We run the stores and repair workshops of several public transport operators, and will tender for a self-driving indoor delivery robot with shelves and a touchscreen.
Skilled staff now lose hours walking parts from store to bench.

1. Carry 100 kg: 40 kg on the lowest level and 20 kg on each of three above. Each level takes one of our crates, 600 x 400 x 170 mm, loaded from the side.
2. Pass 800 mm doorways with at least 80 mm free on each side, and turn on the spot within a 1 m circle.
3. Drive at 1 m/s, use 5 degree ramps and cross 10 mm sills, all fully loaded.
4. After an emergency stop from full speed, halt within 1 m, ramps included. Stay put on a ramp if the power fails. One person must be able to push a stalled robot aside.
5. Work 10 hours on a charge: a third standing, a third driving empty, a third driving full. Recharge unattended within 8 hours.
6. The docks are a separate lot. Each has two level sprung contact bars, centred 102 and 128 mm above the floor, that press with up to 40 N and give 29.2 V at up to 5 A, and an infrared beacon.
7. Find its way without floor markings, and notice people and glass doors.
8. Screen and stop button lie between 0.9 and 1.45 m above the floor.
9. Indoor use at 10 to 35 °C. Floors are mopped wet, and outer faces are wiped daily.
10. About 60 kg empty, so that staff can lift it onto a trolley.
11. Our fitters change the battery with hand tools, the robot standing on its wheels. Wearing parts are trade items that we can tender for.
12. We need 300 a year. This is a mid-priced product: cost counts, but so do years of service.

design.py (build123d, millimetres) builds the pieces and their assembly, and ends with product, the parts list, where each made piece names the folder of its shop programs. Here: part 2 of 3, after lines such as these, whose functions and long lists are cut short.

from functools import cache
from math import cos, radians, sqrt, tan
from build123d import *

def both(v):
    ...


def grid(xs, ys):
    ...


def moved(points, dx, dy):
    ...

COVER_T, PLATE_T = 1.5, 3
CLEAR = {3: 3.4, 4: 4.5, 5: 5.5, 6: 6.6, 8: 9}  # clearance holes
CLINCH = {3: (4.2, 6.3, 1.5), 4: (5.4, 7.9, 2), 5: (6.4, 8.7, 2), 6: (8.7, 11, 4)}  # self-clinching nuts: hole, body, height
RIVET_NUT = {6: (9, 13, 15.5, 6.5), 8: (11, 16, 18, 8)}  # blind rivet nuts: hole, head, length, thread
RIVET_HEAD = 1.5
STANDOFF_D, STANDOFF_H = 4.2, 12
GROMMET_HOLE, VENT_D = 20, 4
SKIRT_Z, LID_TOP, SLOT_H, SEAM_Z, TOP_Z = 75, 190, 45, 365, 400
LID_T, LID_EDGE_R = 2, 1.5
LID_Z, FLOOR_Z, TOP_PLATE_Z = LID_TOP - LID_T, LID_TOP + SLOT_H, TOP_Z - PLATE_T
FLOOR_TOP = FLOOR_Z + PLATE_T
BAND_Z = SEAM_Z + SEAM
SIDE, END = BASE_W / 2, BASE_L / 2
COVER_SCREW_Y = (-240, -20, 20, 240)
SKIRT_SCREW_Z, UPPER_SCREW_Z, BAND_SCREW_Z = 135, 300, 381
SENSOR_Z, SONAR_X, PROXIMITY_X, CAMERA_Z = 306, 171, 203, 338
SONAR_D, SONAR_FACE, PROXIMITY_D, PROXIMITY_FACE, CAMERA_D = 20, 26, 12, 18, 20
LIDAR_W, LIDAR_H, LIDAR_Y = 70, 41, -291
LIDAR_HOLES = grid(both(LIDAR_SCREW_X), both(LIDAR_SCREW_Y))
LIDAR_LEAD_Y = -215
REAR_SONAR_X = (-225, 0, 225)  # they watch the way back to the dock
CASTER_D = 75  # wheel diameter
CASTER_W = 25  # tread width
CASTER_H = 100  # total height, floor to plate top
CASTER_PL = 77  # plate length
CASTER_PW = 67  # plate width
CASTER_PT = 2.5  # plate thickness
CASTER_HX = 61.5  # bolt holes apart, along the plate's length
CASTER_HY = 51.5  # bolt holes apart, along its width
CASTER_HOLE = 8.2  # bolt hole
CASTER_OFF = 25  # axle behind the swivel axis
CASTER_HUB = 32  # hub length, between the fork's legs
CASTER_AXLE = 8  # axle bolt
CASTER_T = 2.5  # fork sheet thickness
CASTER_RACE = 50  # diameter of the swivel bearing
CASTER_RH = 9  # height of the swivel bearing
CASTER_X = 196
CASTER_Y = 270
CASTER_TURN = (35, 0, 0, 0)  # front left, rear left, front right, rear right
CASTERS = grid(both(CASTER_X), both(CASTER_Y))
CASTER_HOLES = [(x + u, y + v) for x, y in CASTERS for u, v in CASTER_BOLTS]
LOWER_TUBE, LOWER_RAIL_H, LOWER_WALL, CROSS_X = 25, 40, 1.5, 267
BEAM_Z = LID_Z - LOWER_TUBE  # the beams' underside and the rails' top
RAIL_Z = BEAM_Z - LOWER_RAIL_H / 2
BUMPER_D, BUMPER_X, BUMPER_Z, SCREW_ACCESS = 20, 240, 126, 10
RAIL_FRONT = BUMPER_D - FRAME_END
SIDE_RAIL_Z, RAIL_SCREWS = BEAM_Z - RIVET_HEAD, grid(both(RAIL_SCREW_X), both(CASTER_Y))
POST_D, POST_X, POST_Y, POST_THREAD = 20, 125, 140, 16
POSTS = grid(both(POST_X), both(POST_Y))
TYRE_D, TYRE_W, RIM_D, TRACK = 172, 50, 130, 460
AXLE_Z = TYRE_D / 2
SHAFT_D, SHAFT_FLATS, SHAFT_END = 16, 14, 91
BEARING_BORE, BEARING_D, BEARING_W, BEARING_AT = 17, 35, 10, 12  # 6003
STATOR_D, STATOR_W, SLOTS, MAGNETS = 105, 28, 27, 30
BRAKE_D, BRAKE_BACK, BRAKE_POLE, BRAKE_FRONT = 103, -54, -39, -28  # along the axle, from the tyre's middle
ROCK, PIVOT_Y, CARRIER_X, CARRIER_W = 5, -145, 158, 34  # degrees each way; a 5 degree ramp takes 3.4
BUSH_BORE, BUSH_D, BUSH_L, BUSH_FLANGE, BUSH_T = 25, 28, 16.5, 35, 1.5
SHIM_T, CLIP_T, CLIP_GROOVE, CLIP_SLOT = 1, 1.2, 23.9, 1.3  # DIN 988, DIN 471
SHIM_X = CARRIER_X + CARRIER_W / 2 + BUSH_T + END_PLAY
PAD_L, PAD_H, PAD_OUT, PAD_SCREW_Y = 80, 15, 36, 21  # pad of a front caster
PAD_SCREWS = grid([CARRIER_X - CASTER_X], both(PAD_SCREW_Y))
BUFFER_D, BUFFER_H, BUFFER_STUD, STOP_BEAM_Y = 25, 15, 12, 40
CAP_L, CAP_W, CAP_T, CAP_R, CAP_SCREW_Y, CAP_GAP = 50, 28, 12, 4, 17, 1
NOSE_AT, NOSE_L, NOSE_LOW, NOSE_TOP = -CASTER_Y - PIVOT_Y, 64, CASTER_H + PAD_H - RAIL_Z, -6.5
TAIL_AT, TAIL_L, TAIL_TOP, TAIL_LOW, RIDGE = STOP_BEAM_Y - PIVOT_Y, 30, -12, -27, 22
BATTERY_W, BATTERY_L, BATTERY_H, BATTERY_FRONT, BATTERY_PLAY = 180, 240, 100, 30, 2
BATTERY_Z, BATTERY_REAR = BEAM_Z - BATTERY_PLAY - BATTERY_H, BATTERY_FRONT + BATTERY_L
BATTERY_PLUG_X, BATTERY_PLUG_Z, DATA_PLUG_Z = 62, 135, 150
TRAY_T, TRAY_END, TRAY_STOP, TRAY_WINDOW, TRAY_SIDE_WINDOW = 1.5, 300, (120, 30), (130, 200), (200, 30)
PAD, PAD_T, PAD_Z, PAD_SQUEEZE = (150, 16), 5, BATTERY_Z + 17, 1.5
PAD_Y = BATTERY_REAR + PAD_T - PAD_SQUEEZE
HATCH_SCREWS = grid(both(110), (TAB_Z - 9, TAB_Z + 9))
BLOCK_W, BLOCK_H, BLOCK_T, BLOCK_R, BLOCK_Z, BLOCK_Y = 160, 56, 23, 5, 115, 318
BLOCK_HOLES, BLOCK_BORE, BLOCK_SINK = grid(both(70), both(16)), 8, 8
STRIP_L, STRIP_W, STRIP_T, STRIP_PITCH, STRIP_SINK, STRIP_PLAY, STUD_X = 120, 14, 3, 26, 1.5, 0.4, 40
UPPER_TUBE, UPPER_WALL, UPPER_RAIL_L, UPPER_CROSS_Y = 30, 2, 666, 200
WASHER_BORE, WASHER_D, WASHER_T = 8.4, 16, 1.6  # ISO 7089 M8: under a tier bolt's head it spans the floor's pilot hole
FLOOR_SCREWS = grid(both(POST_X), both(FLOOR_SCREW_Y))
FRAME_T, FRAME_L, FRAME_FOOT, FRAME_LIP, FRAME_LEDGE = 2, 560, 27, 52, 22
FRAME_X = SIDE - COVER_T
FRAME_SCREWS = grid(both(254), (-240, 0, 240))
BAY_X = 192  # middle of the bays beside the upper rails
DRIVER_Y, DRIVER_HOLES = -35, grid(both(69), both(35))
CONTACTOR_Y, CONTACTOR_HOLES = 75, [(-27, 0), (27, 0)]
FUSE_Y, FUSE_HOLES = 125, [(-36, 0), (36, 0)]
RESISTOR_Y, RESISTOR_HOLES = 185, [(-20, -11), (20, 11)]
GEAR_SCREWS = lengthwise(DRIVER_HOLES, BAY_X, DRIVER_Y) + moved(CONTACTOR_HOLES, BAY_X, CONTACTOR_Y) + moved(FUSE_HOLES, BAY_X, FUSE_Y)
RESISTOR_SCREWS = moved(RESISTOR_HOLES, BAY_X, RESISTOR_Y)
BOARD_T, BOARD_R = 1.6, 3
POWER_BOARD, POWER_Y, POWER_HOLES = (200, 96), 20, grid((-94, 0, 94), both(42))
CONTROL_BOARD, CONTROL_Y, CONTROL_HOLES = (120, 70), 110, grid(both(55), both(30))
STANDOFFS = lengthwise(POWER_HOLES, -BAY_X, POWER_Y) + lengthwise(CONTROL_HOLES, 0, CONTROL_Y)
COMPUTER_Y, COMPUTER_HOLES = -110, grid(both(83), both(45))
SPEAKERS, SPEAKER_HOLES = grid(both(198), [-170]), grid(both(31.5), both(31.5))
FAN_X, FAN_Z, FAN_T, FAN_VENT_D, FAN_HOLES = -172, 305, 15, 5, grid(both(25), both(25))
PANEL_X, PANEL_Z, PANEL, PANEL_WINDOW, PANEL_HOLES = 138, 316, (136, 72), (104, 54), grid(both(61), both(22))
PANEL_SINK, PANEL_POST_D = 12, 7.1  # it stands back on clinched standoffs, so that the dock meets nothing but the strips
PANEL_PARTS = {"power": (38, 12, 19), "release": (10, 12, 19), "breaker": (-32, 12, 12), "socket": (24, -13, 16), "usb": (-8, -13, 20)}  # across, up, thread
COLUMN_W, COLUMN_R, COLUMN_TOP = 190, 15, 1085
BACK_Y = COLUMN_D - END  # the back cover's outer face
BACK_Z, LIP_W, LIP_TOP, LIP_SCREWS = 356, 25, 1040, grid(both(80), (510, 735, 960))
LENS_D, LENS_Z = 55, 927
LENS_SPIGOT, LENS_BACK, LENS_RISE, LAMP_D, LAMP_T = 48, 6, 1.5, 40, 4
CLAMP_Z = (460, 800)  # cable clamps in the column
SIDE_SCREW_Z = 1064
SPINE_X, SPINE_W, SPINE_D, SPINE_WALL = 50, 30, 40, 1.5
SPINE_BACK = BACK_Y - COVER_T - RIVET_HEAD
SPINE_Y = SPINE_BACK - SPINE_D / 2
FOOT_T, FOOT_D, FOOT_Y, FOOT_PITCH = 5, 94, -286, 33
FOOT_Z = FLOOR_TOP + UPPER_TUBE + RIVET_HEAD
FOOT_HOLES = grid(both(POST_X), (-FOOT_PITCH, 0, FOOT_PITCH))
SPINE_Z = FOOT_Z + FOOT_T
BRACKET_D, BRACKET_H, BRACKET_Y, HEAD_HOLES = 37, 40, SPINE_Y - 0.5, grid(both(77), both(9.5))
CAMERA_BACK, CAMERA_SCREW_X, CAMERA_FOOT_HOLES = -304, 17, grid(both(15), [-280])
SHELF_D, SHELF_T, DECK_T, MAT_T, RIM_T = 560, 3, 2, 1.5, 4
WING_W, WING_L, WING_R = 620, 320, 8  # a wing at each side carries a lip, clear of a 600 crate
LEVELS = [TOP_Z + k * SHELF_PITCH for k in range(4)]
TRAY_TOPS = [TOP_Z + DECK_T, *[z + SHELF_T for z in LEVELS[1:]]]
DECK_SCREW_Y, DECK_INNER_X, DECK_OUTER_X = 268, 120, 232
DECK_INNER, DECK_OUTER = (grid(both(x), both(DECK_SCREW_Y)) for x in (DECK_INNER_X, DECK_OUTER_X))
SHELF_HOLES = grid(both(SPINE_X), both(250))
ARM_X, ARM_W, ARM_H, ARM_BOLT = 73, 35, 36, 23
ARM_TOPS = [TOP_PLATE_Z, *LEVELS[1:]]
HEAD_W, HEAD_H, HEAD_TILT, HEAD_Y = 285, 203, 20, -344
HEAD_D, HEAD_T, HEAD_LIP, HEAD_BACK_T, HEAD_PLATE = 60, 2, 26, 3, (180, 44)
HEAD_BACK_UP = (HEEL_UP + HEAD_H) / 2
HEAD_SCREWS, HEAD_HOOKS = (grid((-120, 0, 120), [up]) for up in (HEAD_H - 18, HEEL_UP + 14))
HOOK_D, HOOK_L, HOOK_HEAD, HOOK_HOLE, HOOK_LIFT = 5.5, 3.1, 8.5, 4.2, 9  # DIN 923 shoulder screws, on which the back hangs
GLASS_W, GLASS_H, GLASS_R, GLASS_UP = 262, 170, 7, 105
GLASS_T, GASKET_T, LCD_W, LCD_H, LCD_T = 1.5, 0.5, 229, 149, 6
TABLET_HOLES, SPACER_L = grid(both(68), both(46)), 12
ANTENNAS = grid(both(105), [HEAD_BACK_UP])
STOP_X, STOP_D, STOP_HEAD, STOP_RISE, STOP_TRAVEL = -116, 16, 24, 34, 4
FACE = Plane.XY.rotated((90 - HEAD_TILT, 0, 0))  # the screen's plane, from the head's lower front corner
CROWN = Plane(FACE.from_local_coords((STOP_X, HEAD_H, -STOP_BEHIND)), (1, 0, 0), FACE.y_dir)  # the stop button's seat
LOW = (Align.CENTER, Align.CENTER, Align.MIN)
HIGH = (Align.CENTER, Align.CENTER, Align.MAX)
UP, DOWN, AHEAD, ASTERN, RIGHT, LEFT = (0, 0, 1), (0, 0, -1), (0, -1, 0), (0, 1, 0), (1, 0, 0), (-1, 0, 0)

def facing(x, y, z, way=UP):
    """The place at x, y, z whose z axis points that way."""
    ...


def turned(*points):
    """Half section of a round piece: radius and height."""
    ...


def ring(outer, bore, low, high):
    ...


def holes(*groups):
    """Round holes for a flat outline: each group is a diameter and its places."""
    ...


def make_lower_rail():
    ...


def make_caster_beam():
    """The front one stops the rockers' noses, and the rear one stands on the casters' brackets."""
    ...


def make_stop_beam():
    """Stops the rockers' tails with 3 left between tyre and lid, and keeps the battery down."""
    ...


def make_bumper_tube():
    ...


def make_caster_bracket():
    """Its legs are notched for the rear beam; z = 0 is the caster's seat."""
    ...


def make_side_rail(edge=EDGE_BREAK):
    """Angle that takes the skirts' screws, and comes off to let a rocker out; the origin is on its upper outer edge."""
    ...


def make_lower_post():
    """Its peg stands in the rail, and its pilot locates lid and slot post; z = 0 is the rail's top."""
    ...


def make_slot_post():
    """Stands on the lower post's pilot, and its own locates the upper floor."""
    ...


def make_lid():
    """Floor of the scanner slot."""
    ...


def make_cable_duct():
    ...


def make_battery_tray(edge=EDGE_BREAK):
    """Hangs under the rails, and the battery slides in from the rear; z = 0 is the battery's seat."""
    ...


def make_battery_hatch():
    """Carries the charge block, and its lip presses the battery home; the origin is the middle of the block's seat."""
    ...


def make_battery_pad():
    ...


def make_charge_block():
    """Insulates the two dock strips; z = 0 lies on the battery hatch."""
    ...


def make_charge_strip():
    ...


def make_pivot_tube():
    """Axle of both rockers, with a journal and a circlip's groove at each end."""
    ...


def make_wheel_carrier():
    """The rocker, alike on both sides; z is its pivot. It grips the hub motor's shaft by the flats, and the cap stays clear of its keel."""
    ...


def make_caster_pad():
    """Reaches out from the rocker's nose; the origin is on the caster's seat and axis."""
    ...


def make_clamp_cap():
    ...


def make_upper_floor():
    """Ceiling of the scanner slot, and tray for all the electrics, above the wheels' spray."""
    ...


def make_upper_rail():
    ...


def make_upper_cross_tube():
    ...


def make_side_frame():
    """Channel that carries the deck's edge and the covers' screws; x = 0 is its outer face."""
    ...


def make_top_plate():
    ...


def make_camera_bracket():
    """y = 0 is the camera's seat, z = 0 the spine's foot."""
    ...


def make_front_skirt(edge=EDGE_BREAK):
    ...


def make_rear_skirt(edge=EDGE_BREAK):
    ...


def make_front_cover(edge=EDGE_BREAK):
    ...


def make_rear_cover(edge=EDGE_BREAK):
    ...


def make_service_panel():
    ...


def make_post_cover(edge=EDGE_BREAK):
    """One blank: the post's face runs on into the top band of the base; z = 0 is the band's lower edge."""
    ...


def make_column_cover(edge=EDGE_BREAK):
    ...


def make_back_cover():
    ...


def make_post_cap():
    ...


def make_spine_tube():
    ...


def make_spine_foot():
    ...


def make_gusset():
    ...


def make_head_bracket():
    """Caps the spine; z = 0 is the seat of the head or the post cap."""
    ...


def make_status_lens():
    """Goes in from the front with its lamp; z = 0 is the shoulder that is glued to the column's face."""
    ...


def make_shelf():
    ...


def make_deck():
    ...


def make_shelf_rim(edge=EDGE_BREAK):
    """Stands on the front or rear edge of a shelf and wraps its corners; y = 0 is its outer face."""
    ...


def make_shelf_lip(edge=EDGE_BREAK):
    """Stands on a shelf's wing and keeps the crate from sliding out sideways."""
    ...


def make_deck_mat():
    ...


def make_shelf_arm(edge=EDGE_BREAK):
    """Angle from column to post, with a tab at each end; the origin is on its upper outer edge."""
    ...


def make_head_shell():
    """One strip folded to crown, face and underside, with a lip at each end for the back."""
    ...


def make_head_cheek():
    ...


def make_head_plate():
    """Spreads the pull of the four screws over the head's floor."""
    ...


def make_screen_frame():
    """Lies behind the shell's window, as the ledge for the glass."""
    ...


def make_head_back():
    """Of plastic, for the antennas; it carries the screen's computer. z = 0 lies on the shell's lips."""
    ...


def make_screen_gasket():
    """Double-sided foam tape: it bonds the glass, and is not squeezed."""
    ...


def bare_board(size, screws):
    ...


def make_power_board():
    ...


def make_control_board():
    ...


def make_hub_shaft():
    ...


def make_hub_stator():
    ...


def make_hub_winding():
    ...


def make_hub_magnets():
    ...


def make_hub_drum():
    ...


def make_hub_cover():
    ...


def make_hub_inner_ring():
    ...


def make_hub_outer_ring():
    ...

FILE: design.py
@cache
def make_hub_encoder():
    with BuildPart() as encoder:
        revolve(ring(66, 50, -STATOR_W / 2 - BOARD_T, -STATOR_W / 2))
        with Locations((29, 0, -STATOR_W / 2 - BOARD_T)):
            Box(5, 6, 1, align=HIGH)
    return encoder.part


@cache
def make_hub_code_ring():
    with BuildPart() as code:
        revolve(ring(64, 52, -21, -17.5))
    return code.part


@cache
def make_brake_body():
    """Keyed to the shaft: the magnet with its coil and springs, and the fixed face of the brake."""
    with BuildPart() as body:
        revolve(ring(BRAKE_D, BEARING_BORE, BRAKE_BACK, BRAKE_POLE))
        revolve(ring(BRAKE_D, BRAKE_D - 6, BRAKE_POLE, BRAKE_FRONT))
        revolve(ring(BRAKE_D, 32, BRAKE_FRONT - 2.5, BRAKE_FRONT))
    return body.part


@cache
def make_brake_armature():
    """Drawn pulled in; without current the springs press it on the disc."""
    with BuildPart() as armature:
        revolve(ring(BRAKE_D - 7, 30, BRAKE_POLE, BRAKE_POLE + 4))
    return armature.part


@cache
def make_brake_disc():
    """Its hub is splined to the motor's cover."""
    with BuildPart() as disc:
        revolve(ring(BRAKE_D - 10, BEARING_BORE + 1, BRAKE_POLE + 4.2, BRAKE_FRONT - 2.7))
        revolve(ring(30, BEARING_BORE + 1, BRAKE_FRONT - 2.7, BRAKE_FRONT + 1))
    return disc.part


@cache
def make_tyre():
    with BuildPart() as tyre:
        revolve(ring(TYRE_D, RIM_D, -TYRE_W / 2, TYRE_W / 2))
        fillet(tyre.edges().filter_by(GeomType.CIRCLE).group_by(SortBy.RADIUS)[-1], 10)
        for z in both(7):
            revolve(ring(TYRE_D + 2, TYRE_D - 5, z - 1.5, z + 1.5), mode=Mode.SUBTRACT)
    return tyre.part


# ======== Bought: plate caster; z = 0 is the plate's top, and the wheel trails toward -x


@cache
def make_caster_plate():
    with BuildPart() as plate:
        with Locations((0, 0, -CASTER_PT / 2)):
            Box(CASTER_PL, CASTER_PW, CASTER_PT)
        fillet(plate.edges().filter_by(Axis.Z), 2.5 * CASTER_PT)
        with GridLocations(CASTER_HX, CASTER_HY, 2, 2):
            Hole(CASTER_HOLE / 2)
        with Locations((0, 0, -CASTER_PT)):  # upper ball race
            Cone(0.36 * CASTER_RACE, 0.46 * CASTER_RACE, 0.45 * CASTER_RH, rotation=(180, 0, 0), align=(Align.CENTER, Align.CENTER, Align.MIN))
        floor = CASTER_PT + CASTER_RH + CASTER_T
        with Locations((0, 0, -floor / 2 - 0.2)):  # king pin, riveted under the fork
            Cylinder(CASTER_AXLE / 2 + 1, floor + 0.4 - CASTER_PT)
        with Locations((0, 0, -floor - 0.2)):
            Cone(0.8 * CASTER_AXLE + 1, 0.6 * CASTER_AXLE, 0.3 * CASTER_AXLE, rotation=(180, 0, 0), align=(Align.CENTER, Align.CENTER, Align.MIN))
        Cylinder(0.8 * CASTER_AXLE, CASTER_PT, mode=Mode.SUBTRACT)  # the pin's head lies sunk in the plate
    return plate.part


@cache
def make_caster_fork():
    top, axle = -CASTER_PT - CASTER_RH, CASTER_D / 2 - CASTER_H
    with BuildPart() as fork:
        with BuildSketch(Plane.YZ):  # bent sheet: a crown and two legs
            with Locations((0, top - CASTER_H)):
                RectangleRounded(CASTER_HUB + 2 * CASTER_T, 2 * CASTER_H, 2.5 * CASTER_T)
                RectangleRounded(CASTER_HUB, 2 * CASTER_H - 2 * CASTER_T, 1.5 * CASTER_T, mode=Mode.SUBTRACT)
        extrude(amount=2 * CASTER_D, both=True)
        with BuildSketch(Plane.XZ):  # outline from the side
            with Locations((-CASTER_OFF, axle)):
                Circle(1.3 * CASTER_AXLE)
            with Locations((0, top - CASTER_RH / 2)):
                Rectangle(CASTER_RACE, CASTER_RH)
            make_hull()
        extrude(amount=CASTER_D, both=True, mode=Mode.INTERSECT)
        with Locations((0, 0, top)):  # lower ball race
            Cone(CASTER_RACE / 2, 0.46 * CASTER_RACE, 0.5 * CASTER_RH, align=(Align.CENTER, Align.CENTER, Align.MIN))
        with Locations((0, 0, top)):
            Cylinder(CASTER_AXLE / 2 + 1.1, 3 * CASTER_RH, mode=Mode.SUBTRACT)
        with Locations(Location((-CASTER_OFF, 0, axle), (90, 0, 0))):
            Cylinder(CASTER_AXLE / 2, CASTER_HUB + 2 * CASTER_T + 1.6 * CASTER_AXLE)
        for side in (-1, 1):  # bolt head and nut
            with BuildSketch(Plane((-CASTER_OFF, side * (CASTER_HUB / 2 + CASTER_T), axle), (1, 0, 0), (0, side, 0))):
                RegularPolygon(0.8 * CASTER_AXLE, 6, major_radius=False)
            extrude(amount=0.65 * CASTER_AXLE)
    return fork.part


@cache
def make_caster_wheel():
    with BuildPart() as wheel:
        with Locations(Location((-CASTER_OFF, 0, CASTER_D / 2 - CASTER_H), (90, 0, 0))):
            Cylinder(CASTER_D / 2, CASTER_W)
        fillet(wheel.edges().filter_by(GeomType.CIRCLE), 0.16 * CASTER_W)
        for side in (-1, 1):
            with Locations(Location((-CASTER_OFF, side * CASTER_W / 2, CASTER_D / 2 - CASTER_H), (90, 0, 0))):
                Cylinder(0.38 * CASTER_D, 0.06 * CASTER_W, mode=Mode.SUBTRACT)  # the rim lies in from the tread
                Cylinder(0.33 * CASTER_D, 0.6 * CASTER_W, mode=Mode.SUBTRACT)
        with Locations(Location((-CASTER_OFF, 0, CASTER_D / 2 - CASTER_H), (90, 0, 0))):
            Cylinder(0.9 * CASTER_AXLE + 2, CASTER_HUB - 0.4)
            Cylinder(CASTER_AXLE / 2 + 0.1, 2 * CASTER_HUB, mode=Mode.SUBTRACT)
    return wheel.part


# ======== Bought: electrics; most stand on z = 0


@cache
def make_battery():
    """Its handle and sockets are on the rear face, y = 0."""
    with BuildPart() as battery:
        Box(BATTERY_W, BATTERY_L, BATTERY_H, align=(Align.CENTER, Align.MAX, Align.MIN))
        fillet(battery.edges(), 4)
        with BuildSketch(Plane.XY.offset(BATTERY_PLUG_Z - BATTERY_Z)):  # handle
            RectangleRounded(96, 60, 12)
            with Locations((0, 11)):
                Rectangle(80, 22, mode=Mode.SUBTRACT)
        extrude(amount=6, both=True)
        with Locations(*[(x, 0, BATTERY_PLUG_Z - BATTERY_Z) for x in both(BATTERY_PLUG_X)]):  # sunk power sockets, keyed
            Box(14, 12, 14, mode=Mode.SUBTRACT)
        with Locations((BATTERY_PLUG_X, 0, DATA_PLUG_Z - BATTERY_Z)):  # data socket
            Box(10, 12, 8, mode=Mode.SUBTRACT)
    return battery.part


@cache
def make_motor_driver():
    with BuildPart() as driver:
        with BuildSketch():
            RectangleRounded(150, 97, 3)
            add(holes((CLEAR[4], DRIVER_HOLES)), mode=Mode.SUBTRACT)
        extrude(amount=3)
        Box(124, 97, 30, align=LOW)
        with Locations((0, -20, 30)):  # plug for supply and brake resistor
            Box(60, 16, 14, align=LOW)
        with Locations(*[(x, 22, 30) for x in both(32)]):  # motor and encoder plugs
            Box(16, 40, 26, align=LOW)
        with Locations((0, 30, 30)):  # plug for CAN and enable
            Box(16, 10, 10, align=LOW)
    return driver.part


@cache
def make_contactor():
    with BuildPart() as contactor:
        with BuildSketch():
            SlotOverall(66, 22)
            add(holes((CLEAR[4], CONTACTOR_HOLES)), mode=Mode.SUBTRACT)
        extrude(amount=3)
        Cylinder(20, 50, align=LOW)
        with Locations(*grid(both(12), [0])):  # main terminals
            Cylinder(4, 62, align=LOW)
        Box(3, 34, 62, align=LOW)
    return contactor.part


@cache
def make_fuse_holder():
    with BuildPart() as holder:
        with BuildSketch():
            RectangleRounded(84, 26, 4)
            add(holes((CLEAR[4], FUSE_HOLES)), mode=Mode.SUBTRACT)
        extrude(amount=3)
        Box(60, 26, 18, align=LOW)
        Box(30, 14, 24, align=LOW)  # the fuse
        with Locations(*grid(both(23), [0])):
            Cylinder(4, 30, align=LOW)
    return holder.part


@cache
def make_brake_resistor():
    with BuildPart() as resistor:
        with BuildSketch():
            Rectangle(50, 30)
            add(holes((3.2, RESISTOR_HOLES)), mode=Mode.SUBTRACT)
        extrude(amount=2)
        Box(50, 15, 16, align=LOW)
        with Locations((0, 0, 8)):  # solder lugs
            Box(72, 3, 2)
    return resistor.part


@cache
def make_lidar():
    with BuildPart() as lidar:
        with BuildSketch():
            RectangleRounded(LIDAR_W, LIDAR_W, 4)
        extrude(amount=24)
        Cylinder(LIDAR_W / 2 - 1, LIDAR_H, align=LOW)  # window round the turning mirror
        fillet(lidar.edges().group_by(Axis.Z)[-1], 2)
        extrude(holes((3, LIDAR_HOLES)), 8, mode=Mode.SUBTRACT)
        with Locations((0, LIDAR_W / 2, 10)):
            Box(12, 8, 8)
    return lidar.part


@cache
def make_computer():
    with BuildPart() as computer:
        with BuildSketch():
            RectangleRounded(180, 110, 4)
            add(holes((CLEAR[4], COMPUTER_HOLES)), mode=Mode.SUBTRACT)
        extrude(amount=2)
        Box(150, 120, 52, align=LOW)
        with Locations((0, 0, 52)), GridLocations(10, 0, 14, 1):  # fins
            Box(6, 120, 8, align=HIGH, mode=Mode.SUBTRACT)
        with Locations((0, 0, 34)), GridLocations(20, 120, 7, 2):  # plugs
            Box(14, 12, 10)
    return computer.part


@cache
def make_speaker():
    """Faces -z."""
    with BuildPart() as speaker:
        with BuildSketch():
            RectangleRounded(78, 78, 7)
            add(holes((4, SPEAKER_HOLES)), mode=Mode.SUBTRACT)
        extrude(amount=3)
        revolve(turned((0, 3), (36, 3), (22, 21), (25, 21), (25, 35), (0, 35)))
        revolve(turned((0, 0), (33, 0), (10, 13), (0, 9)), mode=Mode.SUBTRACT)
    return speaker.part


@cache
def make_fan():
    with BuildPart() as fan:
        with BuildSketch():
            RectangleRounded(60, 60, 4)
            add(holes((4.3, FAN_HOLES), (57, [(0, 0)])), mode=Mode.SUBTRACT)
        extrude(amount=FAN_T)
        Cylinder(14.5, FAN_T - 1, align=LOW)
        with PolarLocations(21, 3):  # struts
            Box(17, 3, 2, align=LOW)
        with Locations((0, 0, 8)), PolarLocations(20, 7):  # blades
            Box(14, 12, 1, rotation=(40, 0, 0))
    return fan.part


@cache
def make_depth_camera():
    """Looks along +z."""
    reach = END + CAMERA_BACK
    with BuildPart() as camera:
        with BuildSketch():
            RectangleRounded(46, 28, 4)
        extrude(amount=reach - 10)
        revolve(turned((0, 0), (CAMERA_D / 2, 0), (CAMERA_D / 2, reach), (6, reach), (5, reach - 2), (0, reach - 1)))
        extrude(holes((3, grid(both(CAMERA_SCREW_X), [0]))), 8, mode=Mode.SUBTRACT)
    return camera.part


@cache
def make_status_lamp():
    with BuildPart() as lamp:
        Cylinder(LAMP_D / 2, LAMP_T, align=HIGH)
        with Locations((0, 0, -LAMP_T)):
            Box(10, 6, 4, align=HIGH)
    return lamp.part


@cache
def make_touchscreen():
    """Cover glass with the display bonded behind it; z = 0 is its face."""
    with BuildPart() as screen:
        with BuildSketch():
            RectangleRounded(GLASS_W, GLASS_H, GLASS_R)
        extrude(amount=-GLASS_T)
        Box(LCD_W, LCD_H, GLASS_T + LCD_T, align=HIGH)
    return screen.part


@cache
def make_screen_computer():
    with BuildPart() as tablet:
        add(bare_board((146, 102), TABLET_HOLES))
        Box(40, 40, 12, align=LOW)  # heat sink
        with Locations((0, 0, 12)), GridLocations(5, 0, 7, 1):
            Box(3, 40, 7, align=HIGH, mode=Mode.SUBTRACT)
        with Locations(*grid(both(14), [-41])):  # supply and network sockets
            Box(16, 20, 14, align=LOW)
        with Locations((0, 36)):  # display socket
            Box(30, 6, 5, align=LOW)
    return tablet.part


@cache
def make_antenna():
    with BuildPart() as antenna:
        Box(14, 60, 1, align=LOW)
    return antenna.part


def panel_body(d, face, high, deep):
    """A threaded barrel behind a flange; z = 0 is the panel's front."""
    with BuildPart() as body:
        Cylinder(face / 2, high, align=LOW)
        chamfer(body.edges().group_by(Axis.Z)[-1], high / 2)
        Cylinder(d / 2, deep, align=HIGH)
    return body.part


@cache
def panel_nut(d, panel=COVER_T):
    with BuildPart() as nut:
        with BuildSketch(Plane.XY.offset(-panel)):
            RegularPolygon(d / 2 + 1.5, 6, major_radius=False)
            Circle(d / 2, mode=Mode.SUBTRACT)
        extrude(amount=-3)
    return nut.part


@cache
def make_sonar():
    with BuildPart() as sonar:
        add(panel_body(SONAR_D, SONAR_FACE, 2, 24))
        revolve(ring(19, 16, 1, 2), mode=Mode.SUBTRACT)
        revolve(ring(7, 0, 1, 2), mode=Mode.SUBTRACT)
    return sonar.part


@cache
def make_proximity_sensor():
    with BuildPart() as sensor:
        add(panel_body(PROXIMITY_D, PROXIMITY_FACE, 2, 24))
        revolve(ring(6, 0, 1, 2), mode=Mode.SUBTRACT)
    return sensor.part


@cache
def make_push_button():
    with BuildPart() as button:
        add(panel_body(PANEL_PARTS["power"][2], 22, 2, 30))
        revolve(ring(15.5, 14.5, 1, 2), mode=Mode.SUBTRACT)
    return button.part


@cache
def make_usb_port():
    with BuildPart() as port:
        add(panel_body(PANEL_PARTS["usb"][2], 24, 2, 26))
        Box(12.5, 5, 18, mode=Mode.SUBTRACT)
    return port.part


@cache
def make_breaker():
    """Goes in from behind the panel, and its nut lies in front."""
    with BuildPart() as breaker:
        with Locations((0, 0, -COVER_T)):
            Cylinder(PANEL_PARTS["breaker"][2] / 2, 9, align=LOW)
            Cylinder(4, 14, align=LOW)
            Box(30, 15, 32, align=HIGH)
            with GridLocations(14, 0, 2, 1):
                Box(6.3, 0.8, 40, align=HIGH)
    return breaker.part


@cache
def make_stop_body():
    with BuildPart() as body:
        add(panel_body(STOP_D, 20, 10, 28))
        with Locations((0, 0, 10)):
            Cylinder(4.6, 2 * STOP_TRAVEL + 4, align=HIGH, mode=Mode.SUBTRACT)
        with Locations((0, 0, -28)), GridLocations(6, 8, 2, 2):  # tabs of the two opening contacts
            Box(2.8, 0.5, 6, align=HIGH)
    return body.part


@cache
def make_stop_head():
    with BuildPart() as head:
        with Locations((0, 0, STOP_RISE)):
            Cylinder(STOP_HEAD / 2, STOP_RISE - 10 - STOP_TRAVEL, align=HIGH)
            fillet(head.edges().group_by(Axis.Z)[-1], 7)
            Cylinder(4.5, STOP_RISE - 4, align=HIGH)
    return head.part


# ======== Bought: GX16 charge socket; z = 0 is the panel's back, and the nut is drawn for a 2 mm panel
GX_RING = 3  # pins on the circle
GX_MID = 0  # pins in the middle, 0 or 1
GX_PC = 7.6  # pins' circle
GX_PIND = 2  # pin diameter
GX_THREAD = 16  # thread, pitch 1 mm
GX_FRONT = 11.5  # from the panel's back to the front end
GX_FLANGE = 19  # flange diameter
GX_FT = 2.5  # flange thickness
GX_REAR = 16  # diameter behind the flange
GX_BACK = 7.5  # from the panel's back to the insert's end
GX_CUP = 4.5  # length of the solder cups
GX_L = 23.5  # length overall
GX_INSIDE = 13.2  # bore for the plug
GX_NUT = 18  # nut across flats
GX_NUTT = 2  # nut thickness


def make_gx_shell():
    with BuildPart() as shell:
        with BuildSketch(Plane.XY.offset(-GX_BACK)):
            Circle(GX_REAR / 2)
        extrude(amount=GX_BACK)
        with BuildSketch(Plane.XY.offset(-GX_FT)):
            Circle(GX_FLANGE / 2)
        extrude(amount=GX_FT)
        with BuildSketch():
            Circle(GX_THREAD / 2)
        extrude(amount=GX_FRONT)
        chamfer(shell.faces().sort_by(Axis.Z)[-1].edges(), 0.4)
        Cylinder(GX_INSIDE / 2, 3 * GX_L, mode=Mode.SUBTRACT)
        with Locations((0, GX_INSIDE / 2, 0)):  # the slot for the plug's key
            Box(2.2, 1.2, GX_FRONT + 1, align=(Align.CENTER, Align.CENTER, Align.MIN), mode=Mode.SUBTRACT)
    return shell.part


def make_gx_insert():
    with BuildPart() as insert:
        with Locations((0, 0, -GX_BACK)):
            Cylinder(GX_INSIDE / 2 - 0.03, GX_BACK + 1, align=(Align.CENTER, Align.CENTER, Align.MIN))
        with PolarLocations(GX_PC / 2, GX_RING, start_angle=90 + 180 / GX_RING):
            Cylinder(GX_PIND / 2 + 0.03, 3 * GX_L, mode=Mode.SUBTRACT)
        if GX_MID:
            Cylinder(GX_PIND / 2 + 0.03, 3 * GX_L, mode=Mode.SUBTRACT)
    return insert.part


def make_gx_pins():
    with BuildPart() as pins:
        with BuildSketch(Plane.XY.offset(-GX_BACK - GX_CUP)) as ends:
            with PolarLocations(GX_PC / 2, GX_RING, start_angle=90 + 180 / GX_RING):
                Circle(GX_PIND / 2)
            if GX_MID:
                Circle(GX_PIND / 2)
        extrude(amount=GX_L - 2)
        chamfer(pins.faces().group_by(Axis.Z)[-1].edges(), 0.2 * GX_PIND)
        with BuildSketch(Plane.XY.offset(-GX_BACK - GX_CUP)):  # hollow ends for the solder
            with PolarLocations(GX_PC / 2, GX_RING, start_angle=90 + 180 / GX_RING):
                Circle(0.32 * GX_PIND)
            if GX_MID:
                Circle(0.32 * GX_PIND)
        extrude(amount=GX_CUP - 0.5, mode=Mode.SUBTRACT)
    return pins.part


def make_gx_nut():
    with BuildPart() as nut:
        with BuildSketch(Plane.XY.offset(2)):
            RegularPolygon(GX_NUT / 2, 6, major_radius=False)
            Circle(GX_THREAD / 2 + 0.04, mode=Mode.SUBTRACT)
        extrude(amount=GX_NUTT)
    return nut.part


# ======== Bought: standard parts


def screw(d, length, head):
    with BuildPart() as part:
        revolve(head)
        top = part.part.bounding_box().max.Z
        with BuildSketch(Plane.XY.offset(top)):
            RegularPolygon(0.32 * d, 6, major_radius=False)
        extrude(amount=-top / 2, mode=Mode.SUBTRACT)
        Cylinder(d / 2, length, align=HIGH)
    return part.part


@cache
def button_screw(d, length):
    """ISO 7380."""
    r, k = {3: 5.7, 4: 7.6, 5: 9.5, 6: 10.5, 8: 14}[d] / 2, 0.55 * d
    with BuildSketch(Plane.XZ) as head:
        with BuildLine():
            Polyline((0.42 * r, k), (0, k), (0, 0), (r, 0), (r, 0.15 * k))
            ThreePointArc((r, 0.15 * k), (0.77 * r, 0.66 * k), (0.42 * r, k))
        make_face()
    return screw(d, length, head.sketch)


@cache
def cap_screw(d, length):
    """ISO 4762."""
    r = {4: 7, 6: 10, 8: 13}[d] / 2
    return screw(d, length, turned((0, 0), (r, 0), (r, 0.9 * d), (r - 0.1 * d, d), (0, d)))


@cache
def make_shoulder_screw():
    """DIN 923; z = 0 is the seat of its shoulder."""
    with BuildPart() as part:
        revolve(turned((0, -6), (2, -6), (2, 0), (HOOK_D / 2, 0), (HOOK_D / 2, HOOK_L), (HOOK_HEAD / 2, HOOK_L), (HOOK_HEAD / 2, HOOK_L + 2.4), (0, HOOK_L + 2.4)))
        with Locations((0, 0, HOOK_L + 2.4)):
            Box(HOOK_HEAD, 1.2, 2.4, mode=Mode.SUBTRACT)
    return part.part


@cache
def hex_nut(d, flats, high, collar=0):
    with BuildPart() as nut:
        with BuildSketch():
            RegularPolygon(flats / 2, 6, major_radius=False)
        extrude(amount=high)
        if collar:
            revolve(turned((0, high), (0.47 * flats, high), (0.4 * flats, high + collar), (0, high + collar)))
        Hole(d / 2)
    return nut.part


@cache
def sleeve(outer, bore, low, high):
    """Washers, inserts, studs and standoffs."""
    with BuildPart() as part:
        revolve(ring(outer, bore, low, high))
    return part.part


@cache
def clinch_nut(d):
    hole, body, high = CLINCH[d]
    with BuildPart() as nut:
        revolve(ring(body, d, 0, high))
        revolve(ring(hole, d, -0.9, 0))
    return nut.part


@cache
def rivet_nut(d):
    hole, head, length, thread = RIVET_NUT[d]
    with BuildPart() as nut:
        revolve(ring(head, d + 1, 0, RIVET_HEAD))
        revolve(ring(hole, d + 1, RIVET_HEAD - length, 0))
        revolve(ring(hole, d, RIVET_HEAD - length, RIVET_HEAD - length + thread))
    return nut.part


@cache
def make_bush():
    with BuildPart() as bush:
        revolve(ring(BUSH_D, BUSH_BORE, BUSH_T - BUSH_L, 0))
        revolve(ring(BUSH_FLANGE, BUSH_BORE, 0, BUSH_T))
    return bush.part


@cache
def make_circlip():
    """DIN 471, sprung into its groove."""
    inner, lug, back, gap, wide, eye = CLIP_GROOVE / 2, 4.4, 3, 4.2, 4, 2
    across = (gap + wide) / 2
    with BuildPart() as clip:
        with BuildSketch():
            with Locations((0, 0.2 * back)):
                Circle(inner + 0.8 * back)
            with Locations(*grid(both(across), [-0.6 * inner])):
                Rectangle(wide, inner + lug, align=(Align.CENTER, Align.MAX))
            Circle(inner + lug, mode=Mode.INTERSECT)
            Circle(inner, mode=Mode.SUBTRACT)
            Rectangle(gap, inner + 2 * lug, align=(Align.CENTER, Align.MAX), mode=Mode.SUBTRACT)
            add(holes((eye, grid(both(across), [-sqrt((inner + lug - eye) ** 2 - across ** 2)]))), mode=Mode.SUBTRACT)
        extrude(amount=CLIP_T)
    return clip.part


@cache
def make_buffer():
    with BuildPart() as buffer:
        Cylinder(BUFFER_D / 2, BUFFER_H, align=LOW)
        fillet(buffer.edges().group_by(Axis.Z)[-1], 3)
        Cylinder(6 / 2, BUFFER_STUD, align=HIGH)
    return buffer.part


@cache
def snap_bush(panel):
    """Of nylon, with a flange above the sheet and a barb under it."""
    r = GROMMET_HOLE / 2
    with BuildPart() as grommet:
        revolve(turned((r - 1.3, 2), (r + 2, 2), (r + 2, 0), (r - 0.1, 0), (r - 0.1, -panel), (r + 0.4, -panel), (r - 0.5, -8), (r - 1.3, -8)))
        with PolarLocations(r, 4):
            Box(6, 1.5, 8, align=HIGH, mode=Mode.SUBTRACT)
    return grommet.part


@cache
def make_cable_clamp():
    with BuildPart() as clamp:
        Box(62, 16, 13, align=LOW)
        with Locations((0, 0, 8.5)):
            Box(57, 16, 5, mode=Mode.SUBTRACT)
    return clamp.part


# ======== Where the copies stand


def on(points, z, way=UP):
    return [facing(x, y, z, way) for x, y in points]


def each(outer, inner):
    return [a * b for a in outer for b in inner]


def sides(ys, z, x, way=RIGHT):
    """Places on the right side, and their like on the left."""
    return each(PAIR, [facing(x, y, z, way) for y in ys])


PAIR = [Location(), Rot(0, 0, 180)]  # right then left; front then rear
HUBS = each(PAIR, [Pos(TRACK / 2, 0, AXLE_Z) * Rot(0, 90, 0)])
CARRIERS = [facing(x, PIVOT_Y, RAIL_Z, RIGHT) for x in (CARRIER_X, -CARRIER_X)]
JOURNALS = [facing(0, PIVOT_Y, RAIL_Z, way) for way in (RIGHT, LEFT)]
PADS = [Pos(x, -CASTER_Y, CASTER_H) * side for x, side in zip((CASTER_X, -CASTER_X), PAIR)]
CAPS = on(grid((CARRIER_X, -CARRIER_X), [0]), AXLE_Z - SHAFT_FLATS / 2, DOWN)
SWIVELS = [Pos(x, y, CASTER_H) * Rot(0, 0, turn - 90) for (x, y), turn in zip(CASTERS, CASTER_TURN)]
TRAILING_AXLE = facing(-CASTER_OFF, 0, CASTER_D / 2 - CASTER_H, AHEAD)
BLOCK = facing(0, BLOCK_Y, BLOCK_Z, ASTERN)
STRIPS = each([BLOCK], on(grid([0], both(STRIP_PITCH / 2)), BLOCK_T - STRIP_SINK))
PLATE = Rot(0, 0, 180) * facing(-PANEL_X, PANEL_SINK + COVER_T - END, PANEL_Z, AHEAD)  # the service panel
PORT = {name: PLATE * Pos(x, y, COVER_T) for name, (x, y, d) in PANEL_PARTS.items()}
SOCKET = PORT["socket"] * Pos(0, 0, -COVER_T)
FAN = facing(FAN_X, END - COVER_T, FAN_Z, AHEAD)
HEAD = Pos(0, HEAD_Y, COLUMN_TOP)
SCREEN = HEAD * FACE.location
STOP = HEAD * CROWN.location
TABLET = SCREEN * Pos(0, HEAD_BACK_UP, SPACER_L - HEAD_D)
CAMERA = facing(0, CAMERA_BACK, CAMERA_Z, AHEAD)
LENS = facing(0, -END, LENS_Z, AHEAD)
POWER = Pos(-BAY_X, POWER_Y, FLOOR_Z + STANDOFF_H) * Rot(0, 0, 90)
CONTROL = Pos(0, CONTROL_Y, FLOOR_Z + STANDOFF_H) * Rot(0, 0, 90)
DRIVER = Pos(BAY_X, DRIVER_Y, FLOOR_TOP) * Rot(0, 0, 90)
RECEIVER = facing(0, END, CAMERA_Z, ASTERN)
ARM_SEATS = [(z - ARM_BOLT, end, x) for z in ARM_TOPS for end in PAIR for x in both(SPINE_X)]

AT = {
    "Lower rail": on(grid(both(POST_X), [0]), RAIL_Z),
    "Caster beam": on(grid([0], both(CASTER_Y)), BEAM_Z + LOWER_TUBE / 2),
    "Caster bracket": on(grid(both(CASTER_X), [CASTER_Y]), CASTER_H),

    "Side rail": each(PAIR, [Pos(FRAME_X, 0, SIDE_RAIL_Z)]),
    "Rail nut": on(RAIL_SCREWS, BEAM_Z, DOWN),
    "Rail screw": on(RAIL_SCREWS, SIDE_RAIL_Z - FRAME_T, DOWN),
    "Skirt nut": sides(COVER_SCREW_Y, SKIRT_SCREW_Z, FRAME_X - FRAME_T, LEFT),
    "Caster nut": on([p for p in CASTER_HOLES if p[1] > 0], CASTER_H + PLATE_T),
    "Caster screw": on(CASTER_HOLES, CASTER_H - CASTER_PT, DOWN),
    "Caster plate": each(on(CASTERS, CASTER_H), [Rot(0, 0, 90)]),
    "Bush": each(CARRIERS, [facing(0, 0, CARRIER_W / 2), facing(0, 0, -CARRIER_W / 2, DOWN)]),
    "Buffer": each(CARRIERS, [facing(NOSE_AT, NOSE_TOP, 0, ASTERN), facing(TAIL_AT, TAIL_TOP, 0, ASTERN)]),
    "Pad screw": each(PADS, on(PAD_SCREWS, PAD_H + NOSE_TOP - NOSE_LOW)),
    "Shim": each(JOURNALS, [Pos(0, 0, SHIM_X)]),
    "Circlip": each(JOURNALS, [Pos(0, 0, SHIM_X + SHIM_T)]),
    "Cap screw": each(CAPS, on(grid([0], both(CAP_SCREW_Y)), CAP_T)),
    "Hub ring": each(HUBS, [Pos(0, 0, BEARING_AT), Pos(0, 0, -BEARING_AT - BEARING_W)]),
    "Lower post": on(POSTS, BEAM_Z),
    "Slot post": on(POSTS, LID_TOP),
    "Tier washer": on(POSTS, FLOOR_TOP + UPPER_WALL),
    "Tier bolt": on(POSTS, FLOOR_TOP + UPPER_WALL + WASHER_T),
    "Hatch screw": [facing(x, BLOCK_Y, z, ASTERN) for x, z in HATCH_SCREWS],
    "Hatch nut": [facing(x, BLOCK_Y - PLATE_T - TRAY_T, z, AHEAD) for x, z in HATCH_SCREWS],
    "Gear screw": on(GEAR_SCREWS, FLOOR_TOP + 3),
    "Gear nut": on(GEAR_SCREWS, FLOOR_Z, DOWN),
    "Resistor screw": on(RESISTOR_SCREWS, FLOOR_TOP + 2),
    "Resistor nut": on(RESISTOR_SCREWS, FLOOR_Z, DOWN),
    "Standoff": on(STANDOFFS, FLOOR_Z),
    "Board screw": on(STANDOFFS, FLOOR_Z + STANDOFF_H + BOARD_T) + each([TABLET], on(TABLET_HOLES, BOARD_T)),
    "Strip stud": each(STRIPS, on(grid(both(STUD_X), [0]), STRIP_T, DOWN)),
    # A lead's eye, which is not drawn, is clamped between the two nuts of a stud
    "Strip nut": [p for k in (0, 1) for p in each(STRIPS, on(grid(both(STUD_X), [0]), STRIP_SINK - BLOCK_T - 3.2 * k, DOWN))],
    "Block nut": each([BLOCK], on(BLOCK_HOLES, -PLATE_T, DOWN)),
    "Block screw": each([BLOCK], on(BLOCK_HOLES, BLOCK_T - BLOCK_SINK)),
    "Lidar screw": on(moved(LIDAR_HOLES, 0, LIDAR_Y), LID_Z, DOWN),
    "Upper rail": on(grid(both(POST_X), [0]), FLOOR_TOP + UPPER_TUBE / 2),
    "Upper cross tube": on(grid([0], both(UPPER_CROSS_Y)), FLOOR_TOP + UPPER_TUBE / 2),
    "Floor screw": on(FLOOR_SCREWS, FLOOR_TOP + UPPER_WALL),
    "Floor nut": on(FLOOR_SCREWS, FLOOR_Z, DOWN),
    "Foot nut": each(PAIR, on(moved(FOOT_HOLES, 0, FOOT_Y), FLOOR_TOP + UPPER_TUBE)),
    "Foot bolt": each(PAIR, on(moved(FOOT_HOLES, 0, FOOT_Y), SPINE_Z)),
    "Side frame": each(PAIR, [Pos(FRAME_X, 0, FLOOR_TOP)]),
    "Frame nut": each(PAIR, on([p for p in FRAME_SCREWS if p[0] > 0], FLOOR_TOP + FRAME_T)),
    "Frame screw": on(FRAME_SCREWS, FLOOR_Z, DOWN),
    "Cover nut": each(PAIR, [facing(FRAME_X - FRAME_T, y, z, LEFT) for y, z in grid(COVER_SCREW_Y, (UPPER_SCREW_Z, BAND_SCREW_Z))]),
    "Band screw": sides(COVER_SCREW_Y, BAND_SCREW_Z, SIDE),
    "Cover screw": sides(COVER_SCREW_Y, UPPER_SCREW_Z, SIDE) + sides(COVER_SCREW_Y, SKIRT_SCREW_Z, SIDE),
    "Outer deck nut": each(PAIR, on(grid([DECK_OUTER_X], both(DECK_SCREW_Y)), TOP_PLATE_Z - FRAME_T, DOWN)),
    "Inner deck nut": on(DECK_INNER, TOP_PLATE_Z, DOWN),
    "Deck screw": on(SHELF_HOLES + DECK_INNER + DECK_OUTER, TRAY_TOPS[0]),
    "Computer nut": on(moved(COMPUTER_HOLES, 0, COMPUTER_Y), FLOOR_Z, DOWN),
    "Speaker nut": each(on(SPEAKERS, FLOOR_Z), on(SPEAKER_HOLES, 0, DOWN)),
    "Computer screw": on(moved(COMPUTER_HOLES, 0, COMPUTER_Y), FLOOR_TOP + 2),
    "Speaker": on(SPEAKERS, FLOOR_TOP),
    "Speaker screw": each(on(SPEAKERS, FLOOR_TOP), on(SPEAKER_HOLES, 3)),
    "Spine tube": each(PAIR, on(grid(both(SPINE_X), [SPINE_Y]), SPINE_Z)),
    "Gusset": each(PAIR, [facing(x - PLATE_T / 2, SPINE_BACK, SPINE_Z, RIGHT) for x in both(SPINE_X)]),
    "Spine nut": each(PAIR, [facing(x, SPINE_BACK, z - ARM_BOLT, ASTERN) for x, z in grid(both(SPINE_X), ARM_TOPS)]),
    "Camera screw": each([CAMERA], on(grid(both(CAMERA_SCREW_X), [0]), -PLATE_T, DOWN)),
    "Bracket screw": on(CAMERA_FOOT_HOLES, SPINE_Z + PLATE_T),
    "Lip nut": each(PAIR, [facing(x, BACK_Y - 2 * COVER_T, z, AHEAD) for x, z in LIP_SCREWS]),
    "Back screw": each(PAIR, [facing(x, BACK_Y, z, ASTERN) for x, z in LIP_SCREWS]),
    "Side screw": sides(both(BRACKET_Y), SIDE_SCREW_Z, COLUMN_W / 2),
    "Side nut": each(PAIR, [facing(s * (COLUMN_W / 2 - COVER_T - PLATE_T), BRACKET_Y, SIDE_SCREW_Z, (-s, 0, 0)) for s in both(1)]),
    "Top nut": each(PAIR, on(moved(HEAD_HOLES, 0, BRACKET_Y), COLUMN_TOP - PLATE_T, DOWN)),
    "Cable clamp": [facing(0, BACK_Y - COVER_T, z, AHEAD) for z in CLAMP_Z],
    "Shelf arm": [side * Pos(ARM_X, 0, z) for z in ARM_TOPS for side in PAIR],
    "Arm bolt": [end * facing(x, BACK_Y + PLATE_T, z, ASTERN) for z, end, x in ARM_SEATS],
    "Shelf nut": [side * facing(SPINE_X, y, z - PLATE_T, DOWN) for z in ARM_TOPS for side in PAIR for x, y in SHELF_HOLES if x > 0],
    "Shelf screw": [p for z in TRAY_TOPS[1:] for p in on(SHELF_HOLES, z)],
    "Shelf rim": [end * Pos(0, -SHELF_D / 2, z) for z in TRAY_TOPS for end in PAIR],
    "Shelf lip": [side * Pos((WING_W - RIM_T) / 2, 0, z) for z in TRAY_TOPS for side in PAIR],
    "Top screw": [end * p for end, plate in zip(PAIR, (PLATE_T, 0)) for p in on(moved(HEAD_HOLES, 0, BRACKET_Y), COLUMN_TOP + HEAD_T + plate)],
    "Head cheek": [HEAD * facing(x - HEAD_T / 2, 0, 0, RIGHT) for x in both((HEAD_W - HEAD_T) / 2)],
    "Head nut": each([SCREEN], on(HEAD_SCREWS, HEAD_T - HEAD_D)),
    "Head screw": each([SCREEN], on(HEAD_SCREWS, -HEAD_D - HEAD_BACK_T, DOWN)),
    "Shoulder screw": each([SCREEN], on(HEAD_HOOKS, -HEAD_D, DOWN)),
    "Shoulder nut": each([SCREEN], on(HEAD_HOOKS, HEAD_T - HEAD_D)),
    "Spacer": each([TABLET], on(TABLET_HOLES, -SPACER_L)),
    "Spacer screw": each([TABLET], on(TABLET_HOLES, -SPACER_L - HEAD_BACK_T, DOWN)),
    "Antenna": each([SCREEN], on(ANTENNAS, -HEAD_D)),
    "Sonar": [facing(x, -END, SENSOR_Z, AHEAD) for x in both(SONAR_X)] + [facing(x, END, SENSOR_Z, ASTERN) for x in REAR_SONAR_X],
    "Proximity sensor": [facing(x, -END, SENSOR_Z, AHEAD) for x in both(PROXIMITY_X)],
    "Panel standoff": each([PLATE], on(PANEL_HOLES, COVER_T + PANEL_SINK, DOWN)),
    "Panel screw": each([PLATE], on(PANEL_HOLES, 0, DOWN)),
    "Fan screw": each([FAN], on(FAN_HOLES, -COVER_T, DOWN)),
    "Fan nut": each([FAN], on(FAN_HOLES, FAN_T)),
}

if __name__ == "__main__":
    assembly = Compound(children=[
        *[p * make_lower_rail() for p in AT["Lower rail"]],  # Lower rail
        *[p * make_caster_beam() for p in AT["Caster beam"]],  # Caster beam
        Pos(0, STOP_BEAM_Y, BEAM_Z + LOWER_TUBE / 2) * make_stop_beam(),  # Stop beam-1
        Pos(0, RAIL_FRONT - BUMPER_D / 2, BUMPER_Z) * make_bumper_tube(),  # Bumper tube-1
        JOURNALS[0] * make_pivot_tube(),  # Pivot tube-1
        *[p * make_caster_bracket() for p in AT["Caster bracket"]],  # Caster bracket
        *[p * make_side_rail() for p in AT["Side rail"]],  # Side rail
        *[p * rivet_nut(6) for p in AT["Rail nut"]],  # Rail nut
        *[p * clinch_nut(4) for p in AT["Skirt nut"]],  # Skirt nut
        *[p * button_screw(6, 20) for p in AT["Rail screw"]],  # Rail screw
        *[p * hex_nut(8, 13, 6.8, 2.4) for p in AT["Caster nut"]],  # Caster nut
        *[p * make_caster_plate() for p in AT["Caster plate"]],  # Caster plate
        *[p * make_caster_fork() for p in SWIVELS],  # Caster fork
        *[p * make_caster_wheel() for p in SWIVELS],  # Caster wheel
        *[p * button_screw(8, 16) for p in AT["Caster screw"]],  # Caster screw
        *[p * make_wheel_carrier() for p in CARRIERS],  # Wheel carrier
        *[p * make_bush() for p in AT["Bush"]],  # Bush
        *[p * sleeve(BUSH_FLANGE, BUSH_BORE, 0, SHIM_T) for p in AT["Shim"]],  # Shim
        *[p * make_circlip() for p in AT["Circlip"]],  # Circlip
        *[p * make_buffer() for p in AT["Buffer"]],  # Buffer
        *[p * make_caster_pad() for p in PADS],  # Caster pad
        *[p * cap_screw(8, 35) for p in AT["Pad screw"]],  # Pad screw
        *[p * make_clamp_cap() for p in CAPS],  # Clamp cap
        *[p * cap_screw(6, 25) for p in AT["Cap screw"]],  # Cap screw
        *[p * make_hub_shaft() for p in HUBS],  # Hub shaft
        *[p * make_hub_stator() for p in HUBS],  # Hub stator
        *[p * make_hub_winding() for p in HUBS],  # Hub winding
        *[p * make_hub_encoder() for p in HUBS],  # Hub encoder
        *[p * make_hub_inner_ring() for p in AT["Hub ring"]],  # Hub bearing inner ring
        *[p * make_hub_outer_ring() for p in AT["Hub ring"]],  # Hub bearing outer ring
        *[p * make_hub_drum() for p in HUBS],  # Hub drum
        *[p * make_hub_magnets() for p in HUBS],  # Hub rotor magnets
        *[p * make_hub_cover() for p in HUBS],  # Hub cover
        *[p * make_hub_code_ring() for p in HUBS],  # Hub code ring
        *[p * make_brake_body() for p in HUBS],  # Brake body
        *[p * make_brake_armature() for p in HUBS],  # Brake armature
        *[p * make_brake_disc() for p in HUBS],  # Brake disc
        *[p * make_tyre() for p in HUBS],  # Tyre
        *[p * make_lower_post() for p in AT["Lower post"]],  # Lower post
        Pos(0, 0, BATTERY_Z) * make_battery_tray(),  # Battery tray-1
        Pos(0, BLOCK_Y, BLOCK_Z) * make_battery_hatch(),  # Battery hatch-1
        *[p * clinch_nut(5) for p in AT["Hatch nut"]],  # Hatch nut
        *[p * button_screw(5, 8) for p in AT["Hatch screw"]],  # Hatch screw
        facing(0, PAD_Y, PAD_Z, AHEAD) * make_battery_pad(),  # Battery pad-1
        Pos(0, BATTERY_REAR, BATTERY_Z) * make_battery(),  # Battery-1
        DRIVER * make_motor_driver(),  # Motor driver-1
        Pos(BAY_X, CONTACTOR_Y, FLOOR_TOP) * make_contactor(),  # Contactor-1
        Pos(BAY_X, FUSE_Y, FLOOR_TOP) * make_fuse_holder(),  # Main fuse-1
        Pos(BAY_X, RESISTOR_Y, FLOOR_TOP) * make_brake_resistor(),  # Brake resistor-1
        *[p * button_screw(3, 8) for p in AT["Resistor screw"]],  # Resistor screw
        *[p * clinch_nut(3) for p in AT["Resistor nut"]],  # Resistor nut
        *[p * button_screw(4, 8) for p in AT["Gear screw"]],  # Gear screw
        *[p * clinch_nut(4) for p in AT["Gear nut"]],  # Gear nut
        *[p * sleeve(STANDOFF_D, 3, 0, STANDOFF_H) for p in AT["Standoff"]],  # Standoff
        POWER * make_power_board(),  # Power board-1
        *[p * button_screw(3, 6) for p in AT["Board screw"]],  # Board screw
        BLOCK * make_charge_block(),  # Charge block-1
        *[p * make_charge_strip() for p in STRIPS],  # Charge strip
        *[p * sleeve(4, 0, 0, 35) for p in AT["Strip stud"]],  # Strip stud
        *[p * hex_nut(4, 7, 3.2) for p in AT["Strip nut"]],  # Strip nut
        *[p * cap_screw(4, 20) for p in AT["Block screw"]],  # Block screw
        *[p * clinch_nut(4) for p in AT["Block nut"]],  # Block nut
        Pos(0, 0, LID_Z) * make_lid(),  # Lid-1
        Pos(0, LIDAR_Y, LID_TOP) * make_lidar(),  # Lidar-1
        *[p * button_screw(3, 8) for p in AT["Lidar screw"]],  # Lidar screw
        Pos(0, LIDAR_LEAD_Y, LID_TOP) * snap_bush(LID_T),  # Lid grommet-1
        Pos(0, BRACKET_Y, COLUMN_TOP) * snap_bush(PLATE_T),  # Grommet-1
        Pos(0, 0, LID_TOP) * make_cable_duct(),  # Cable duct-1
        *[p * make_slot_post() for p in AT["Slot post"]],  # Slot post
        Pos(0, 0, FLOOR_Z) * make_upper_floor(),  # Upper floor-1
        *[p * make_upper_rail() for p in AT["Upper rail"]],  # Upper rail
        *[p * make_upper_cross_tube() for p in AT["Upper cross tube"]],  # Upper cross tube
        *[p * rivet_nut(8) for p in AT["Foot nut"]],  # Foot nut
        *[p * button_screw(5, 8) for p in AT["Floor screw"]],  # Floor screw
        *[p * clinch_nut(5) for p in AT["Floor nut"]],  # Floor nut
        *[p * sleeve(WASHER_D, WASHER_BORE, 0, WASHER_T) for p in AT["Tier washer"]],  # Tier washer
        *[p * cap_screw(8, 60) for p in AT["Tier bolt"]],  # Tier bolt
        *[p * make_side_frame() for p in AT["Side frame"]],  # Side frame
        *[p * clinch_nut(4) for p in AT["Frame nut"]],  # Frame nut
        *[p * clinch_nut(4) for p in AT["Cover nut"]],  # Cover nut
        *[p * clinch_nut(5) for p in AT["Outer deck nut"]],  # Outer deck nut
        *[p * button_screw(4, 8) for p in AT["Frame screw"]],  # Frame screw
        Pos(0, COMPUTER_Y, FLOOR_TOP) * make_computer(),  # Navigation computer-1
        *[p * button_screw(4, 8) for p in AT["Computer screw"]],  # Computer screw
        *[p * clinch_nut(4) for p in AT["Computer nut"]],  # Computer nut
        CONTROL * make_control_board(),  # Control board-1
        *[p * make_speaker() for p in AT["Speaker"]],  # Speaker
        *[p * button_screw(3, 8) for p in AT["Speaker screw"]],  # Speaker screw
        *[p * clinch_nut(3) for p in AT["Speaker nut"]],  # Speaker nut
        *[p * Pos(0, FOOT_Y, FOOT_Z) * make_spine_foot() for p in PAIR],  # Spine foot
        *[p * make_spine_tube() for p in AT["Spine tube"]],  # Spine tube
        *[p * make_gusset() for p in AT["Gusset"]],  # Gusset
        *[p * Pos(0, BRACKET_Y, COLUMN_TOP) * make_head_bracket() for p in PAIR],  # Head bracket
        *[p * rivet_nut(6) for p in AT["Spine nut"]],  # Spine nut
        *[p * cap_screw(8, 25) for p in AT["Foot bolt"]],  # Foot bolt
        Pos(0, CAMERA_BACK, SPINE_Z) * make_camera_bracket(),  # Camera bracket-1
        CAMERA * make_depth_camera(),  # Depth camera-1
        *[p * button_screw(3, 8) for p in AT["Camera screw"]],  # Camera screw
        *[p * button_screw(4, 8) for p in AT["Bracket screw"]],  # Bracket screw
        *[p * facing(0, BACK_Y, BACK_Z, AHEAD) * make_back_cover() for p in PAIR],  # Back cover
        Pos(0, 0, BAND_Z) * make_column_cover(),  # Column cover-1
        Pos(0, 0, BAND_Z) * Rot(0, 0, 180) * make_post_cover(),  # Post cover-1
        *[p * clinch_nut(4) for p in AT["Lip nut"]],  # Lip nut
        *[p * button_screw(4, 8) for p in AT["Back screw"]],  # Back screw
        *[p * button_screw(4, 8) for p in AT["Band screw"]],  # Band screw
        *[p * cap_screw(6, 10) for p in AT["Side screw"]],  # Side screw
        *[p * clinch_nut(6) for p in AT["Side nut"]],  # Side nut
        *[p * make_cable_clamp() for p in AT["Cable clamp"]],  # Cable clamp
        LENS * make_status_lens(),  # Status lens-1
        LENS * Pos(0, 0, LAMP_T - LENS_BACK) * make_status_lamp(),  # Status lamp-1
        Rot(0, 0, 180) * Pos(0, BRACKET_Y, COLUMN_TOP) * make_post_cap(),  # Post cap-1
        *[p * button_screw(5, 10) for p in AT["Top screw"]],  # Top screw
        *[p * clinch_nut(5) for p in AT["Top nut"]],  # Top nut
        Pos(0, 0, TOP_PLATE_Z) * make_top_plate(),  # Top plate-1
        *[p * clinch_nut(5) for p in AT["Inner deck nut"]],  # Inner deck nut
        Pos(0, 0, TOP_Z) * make_deck(),  # Deck-1
        Pos(0, 0, TRAY_TOPS[0]) * make_deck_mat(),  # Deck mat-1
        *[p * button_screw(5, 10) for p in AT["Deck screw"]],  # Deck screw
        *[p * make_shelf_arm() for p in AT["Shelf arm"]],  # Shelf arm
        *[p * button_screw(6, 20) for p in AT["Arm bolt"]],  # Arm bolt
        *[p * clinch_nut(5) for p in AT["Shelf nut"]],  # Shelf nut
        *[Pos(0, 0, z) * make_shelf() for z in LEVELS[1:]],  # Shelf
        *[p * make_shelf_rim() for p in AT["Shelf rim"]],  # Shelf rim
        *[p * make_shelf_lip() for p in AT["Shelf lip"]],  # Shelf lip
        *[p * button_screw(5, 8) for p in AT["Shelf screw"]],  # Shelf screw
        HEAD * make_head_shell(),  # Head shell-1
        *[p * make_head_cheek() for p in AT["Head cheek"]],  # Head cheek
        Pos(0, BRACKET_Y, COLUMN_TOP + HEAD_T) * make_head_plate(),  # Head plate-1
        SCREEN * Pos(0, GLASS_UP, -HEAD_T) * make_screen_frame(),  # Screen frame-1
        SCREEN * Pos(0, 0, -HEAD_D) * make_head_back(),  # Head back-1
        *[p * clinch_nut(4) for p in AT["Head nut"]],  # Head nut
        *[p * button_screw(4, 8) for p in AT["Head screw"]],  # Head screw
        *[p * make_shoulder_screw() for p in AT["Shoulder screw"]],  # Shoulder screw
        *[p * hex_nut(4, 7, 3.2) for p in AT["Shoulder nut"]],  # Shoulder nut
        *[p * hex_nut(3, 5.5, SPACER_L) for p in AT["Spacer"]],  # Spacer
        *[p * button_screw(3, 8) for p in AT["Spacer screw"]],  # Spacer screw
        SCREEN * Pos(0, GLASS_UP, -GLASS_T - GASKET_T) * make_screen_gasket(),  # Screen gasket-1
        SCREEN * Pos(0, GLASS_UP, 0) * make_touchscreen(),  # Touchscreen-1
        TABLET * make_screen_computer(),  # Screen computer-1
        *[p * make_antenna() for p in AT["Antenna"]],  # Antenna
        STOP * make_stop_body(),  # Stop button body-1
        STOP * make_stop_head(),  # Stop button head-1
        STOP * panel_nut(STOP_D, HEAD_T),  # Stop button nut-1
        Pos(0, 0, SKIRT_Z) * make_front_skirt(),  # Front skirt-1
        Pos(0, 0, SKIRT_Z) * Rot(0, 0, 180) * make_rear_skirt(),  # Rear skirt-1
        Pos(0, 0, FLOOR_Z) * make_front_cover(),  # Front cover-1
        Pos(0, 0, FLOOR_Z) * Rot(0, 0, 180) * make_rear_cover(),  # Rear cover-1
        *[p * button_screw(4, 8) for p in AT["Cover screw"]],  # Cover screw
        *[p * make_sonar() for p in AT["Sonar"]],  # Ultrasonic sensor
        *[p * panel_nut(SONAR_D) for p in AT["Sonar"]],  # Ultrasonic sensor nut
        *[p * make_proximity_sensor() for p in AT["Proximity sensor"]],  # Proximity sensor
        *[p * panel_nut(PROXIMITY_D) for p in AT["Proximity sensor"]],  # Proximity sensor nut
        RECEIVER * make_proximity_sensor(),  # Dock receiver-1
        RECEIVER * panel_nut(PROXIMITY_D),  # Dock receiver nut-1
        FAN * make_fan(),  # Fan-1
        *[p * button_screw(4, 20) for p in AT["Fan screw"]],  # Fan screw
        *[p * hex_nut(4, 7, 3.2) for p in AT["Fan nut"]],  # Fan nut
        PLATE * make_service_panel(),  # Service panel-1
        *[p * sleeve(PANEL_POST_D, 4, 0, PANEL_SINK) for p in AT["Panel standoff"]],  # Panel standoff
        *[p * button_screw(4, 8) for p in AT["Panel screw"]],  # Panel screw
        PORT["power"] * make_push_button(),  # Push button-1
        PORT["power"] * panel_nut(PANEL_PARTS["power"][2]),  # Push button nut-1
        PORT["release"] * make_push_button(),  # Release button-1
        PORT["release"] * panel_nut(PANEL_PARTS["release"][2]),  # Release button nut-1
        SOCKET * make_gx_shell(),  # Charge socket-1
        SOCKET * make_gx_insert(),  # Charge socket insert-1
        SOCKET * make_gx_pins(),  # Charge socket pins-1
        PORT["socket"] * Pos(0, 0, -2) * make_gx_nut(),  # Charge socket nut-1
        PORT["usb"] * make_usb_port(),  # USB port-1
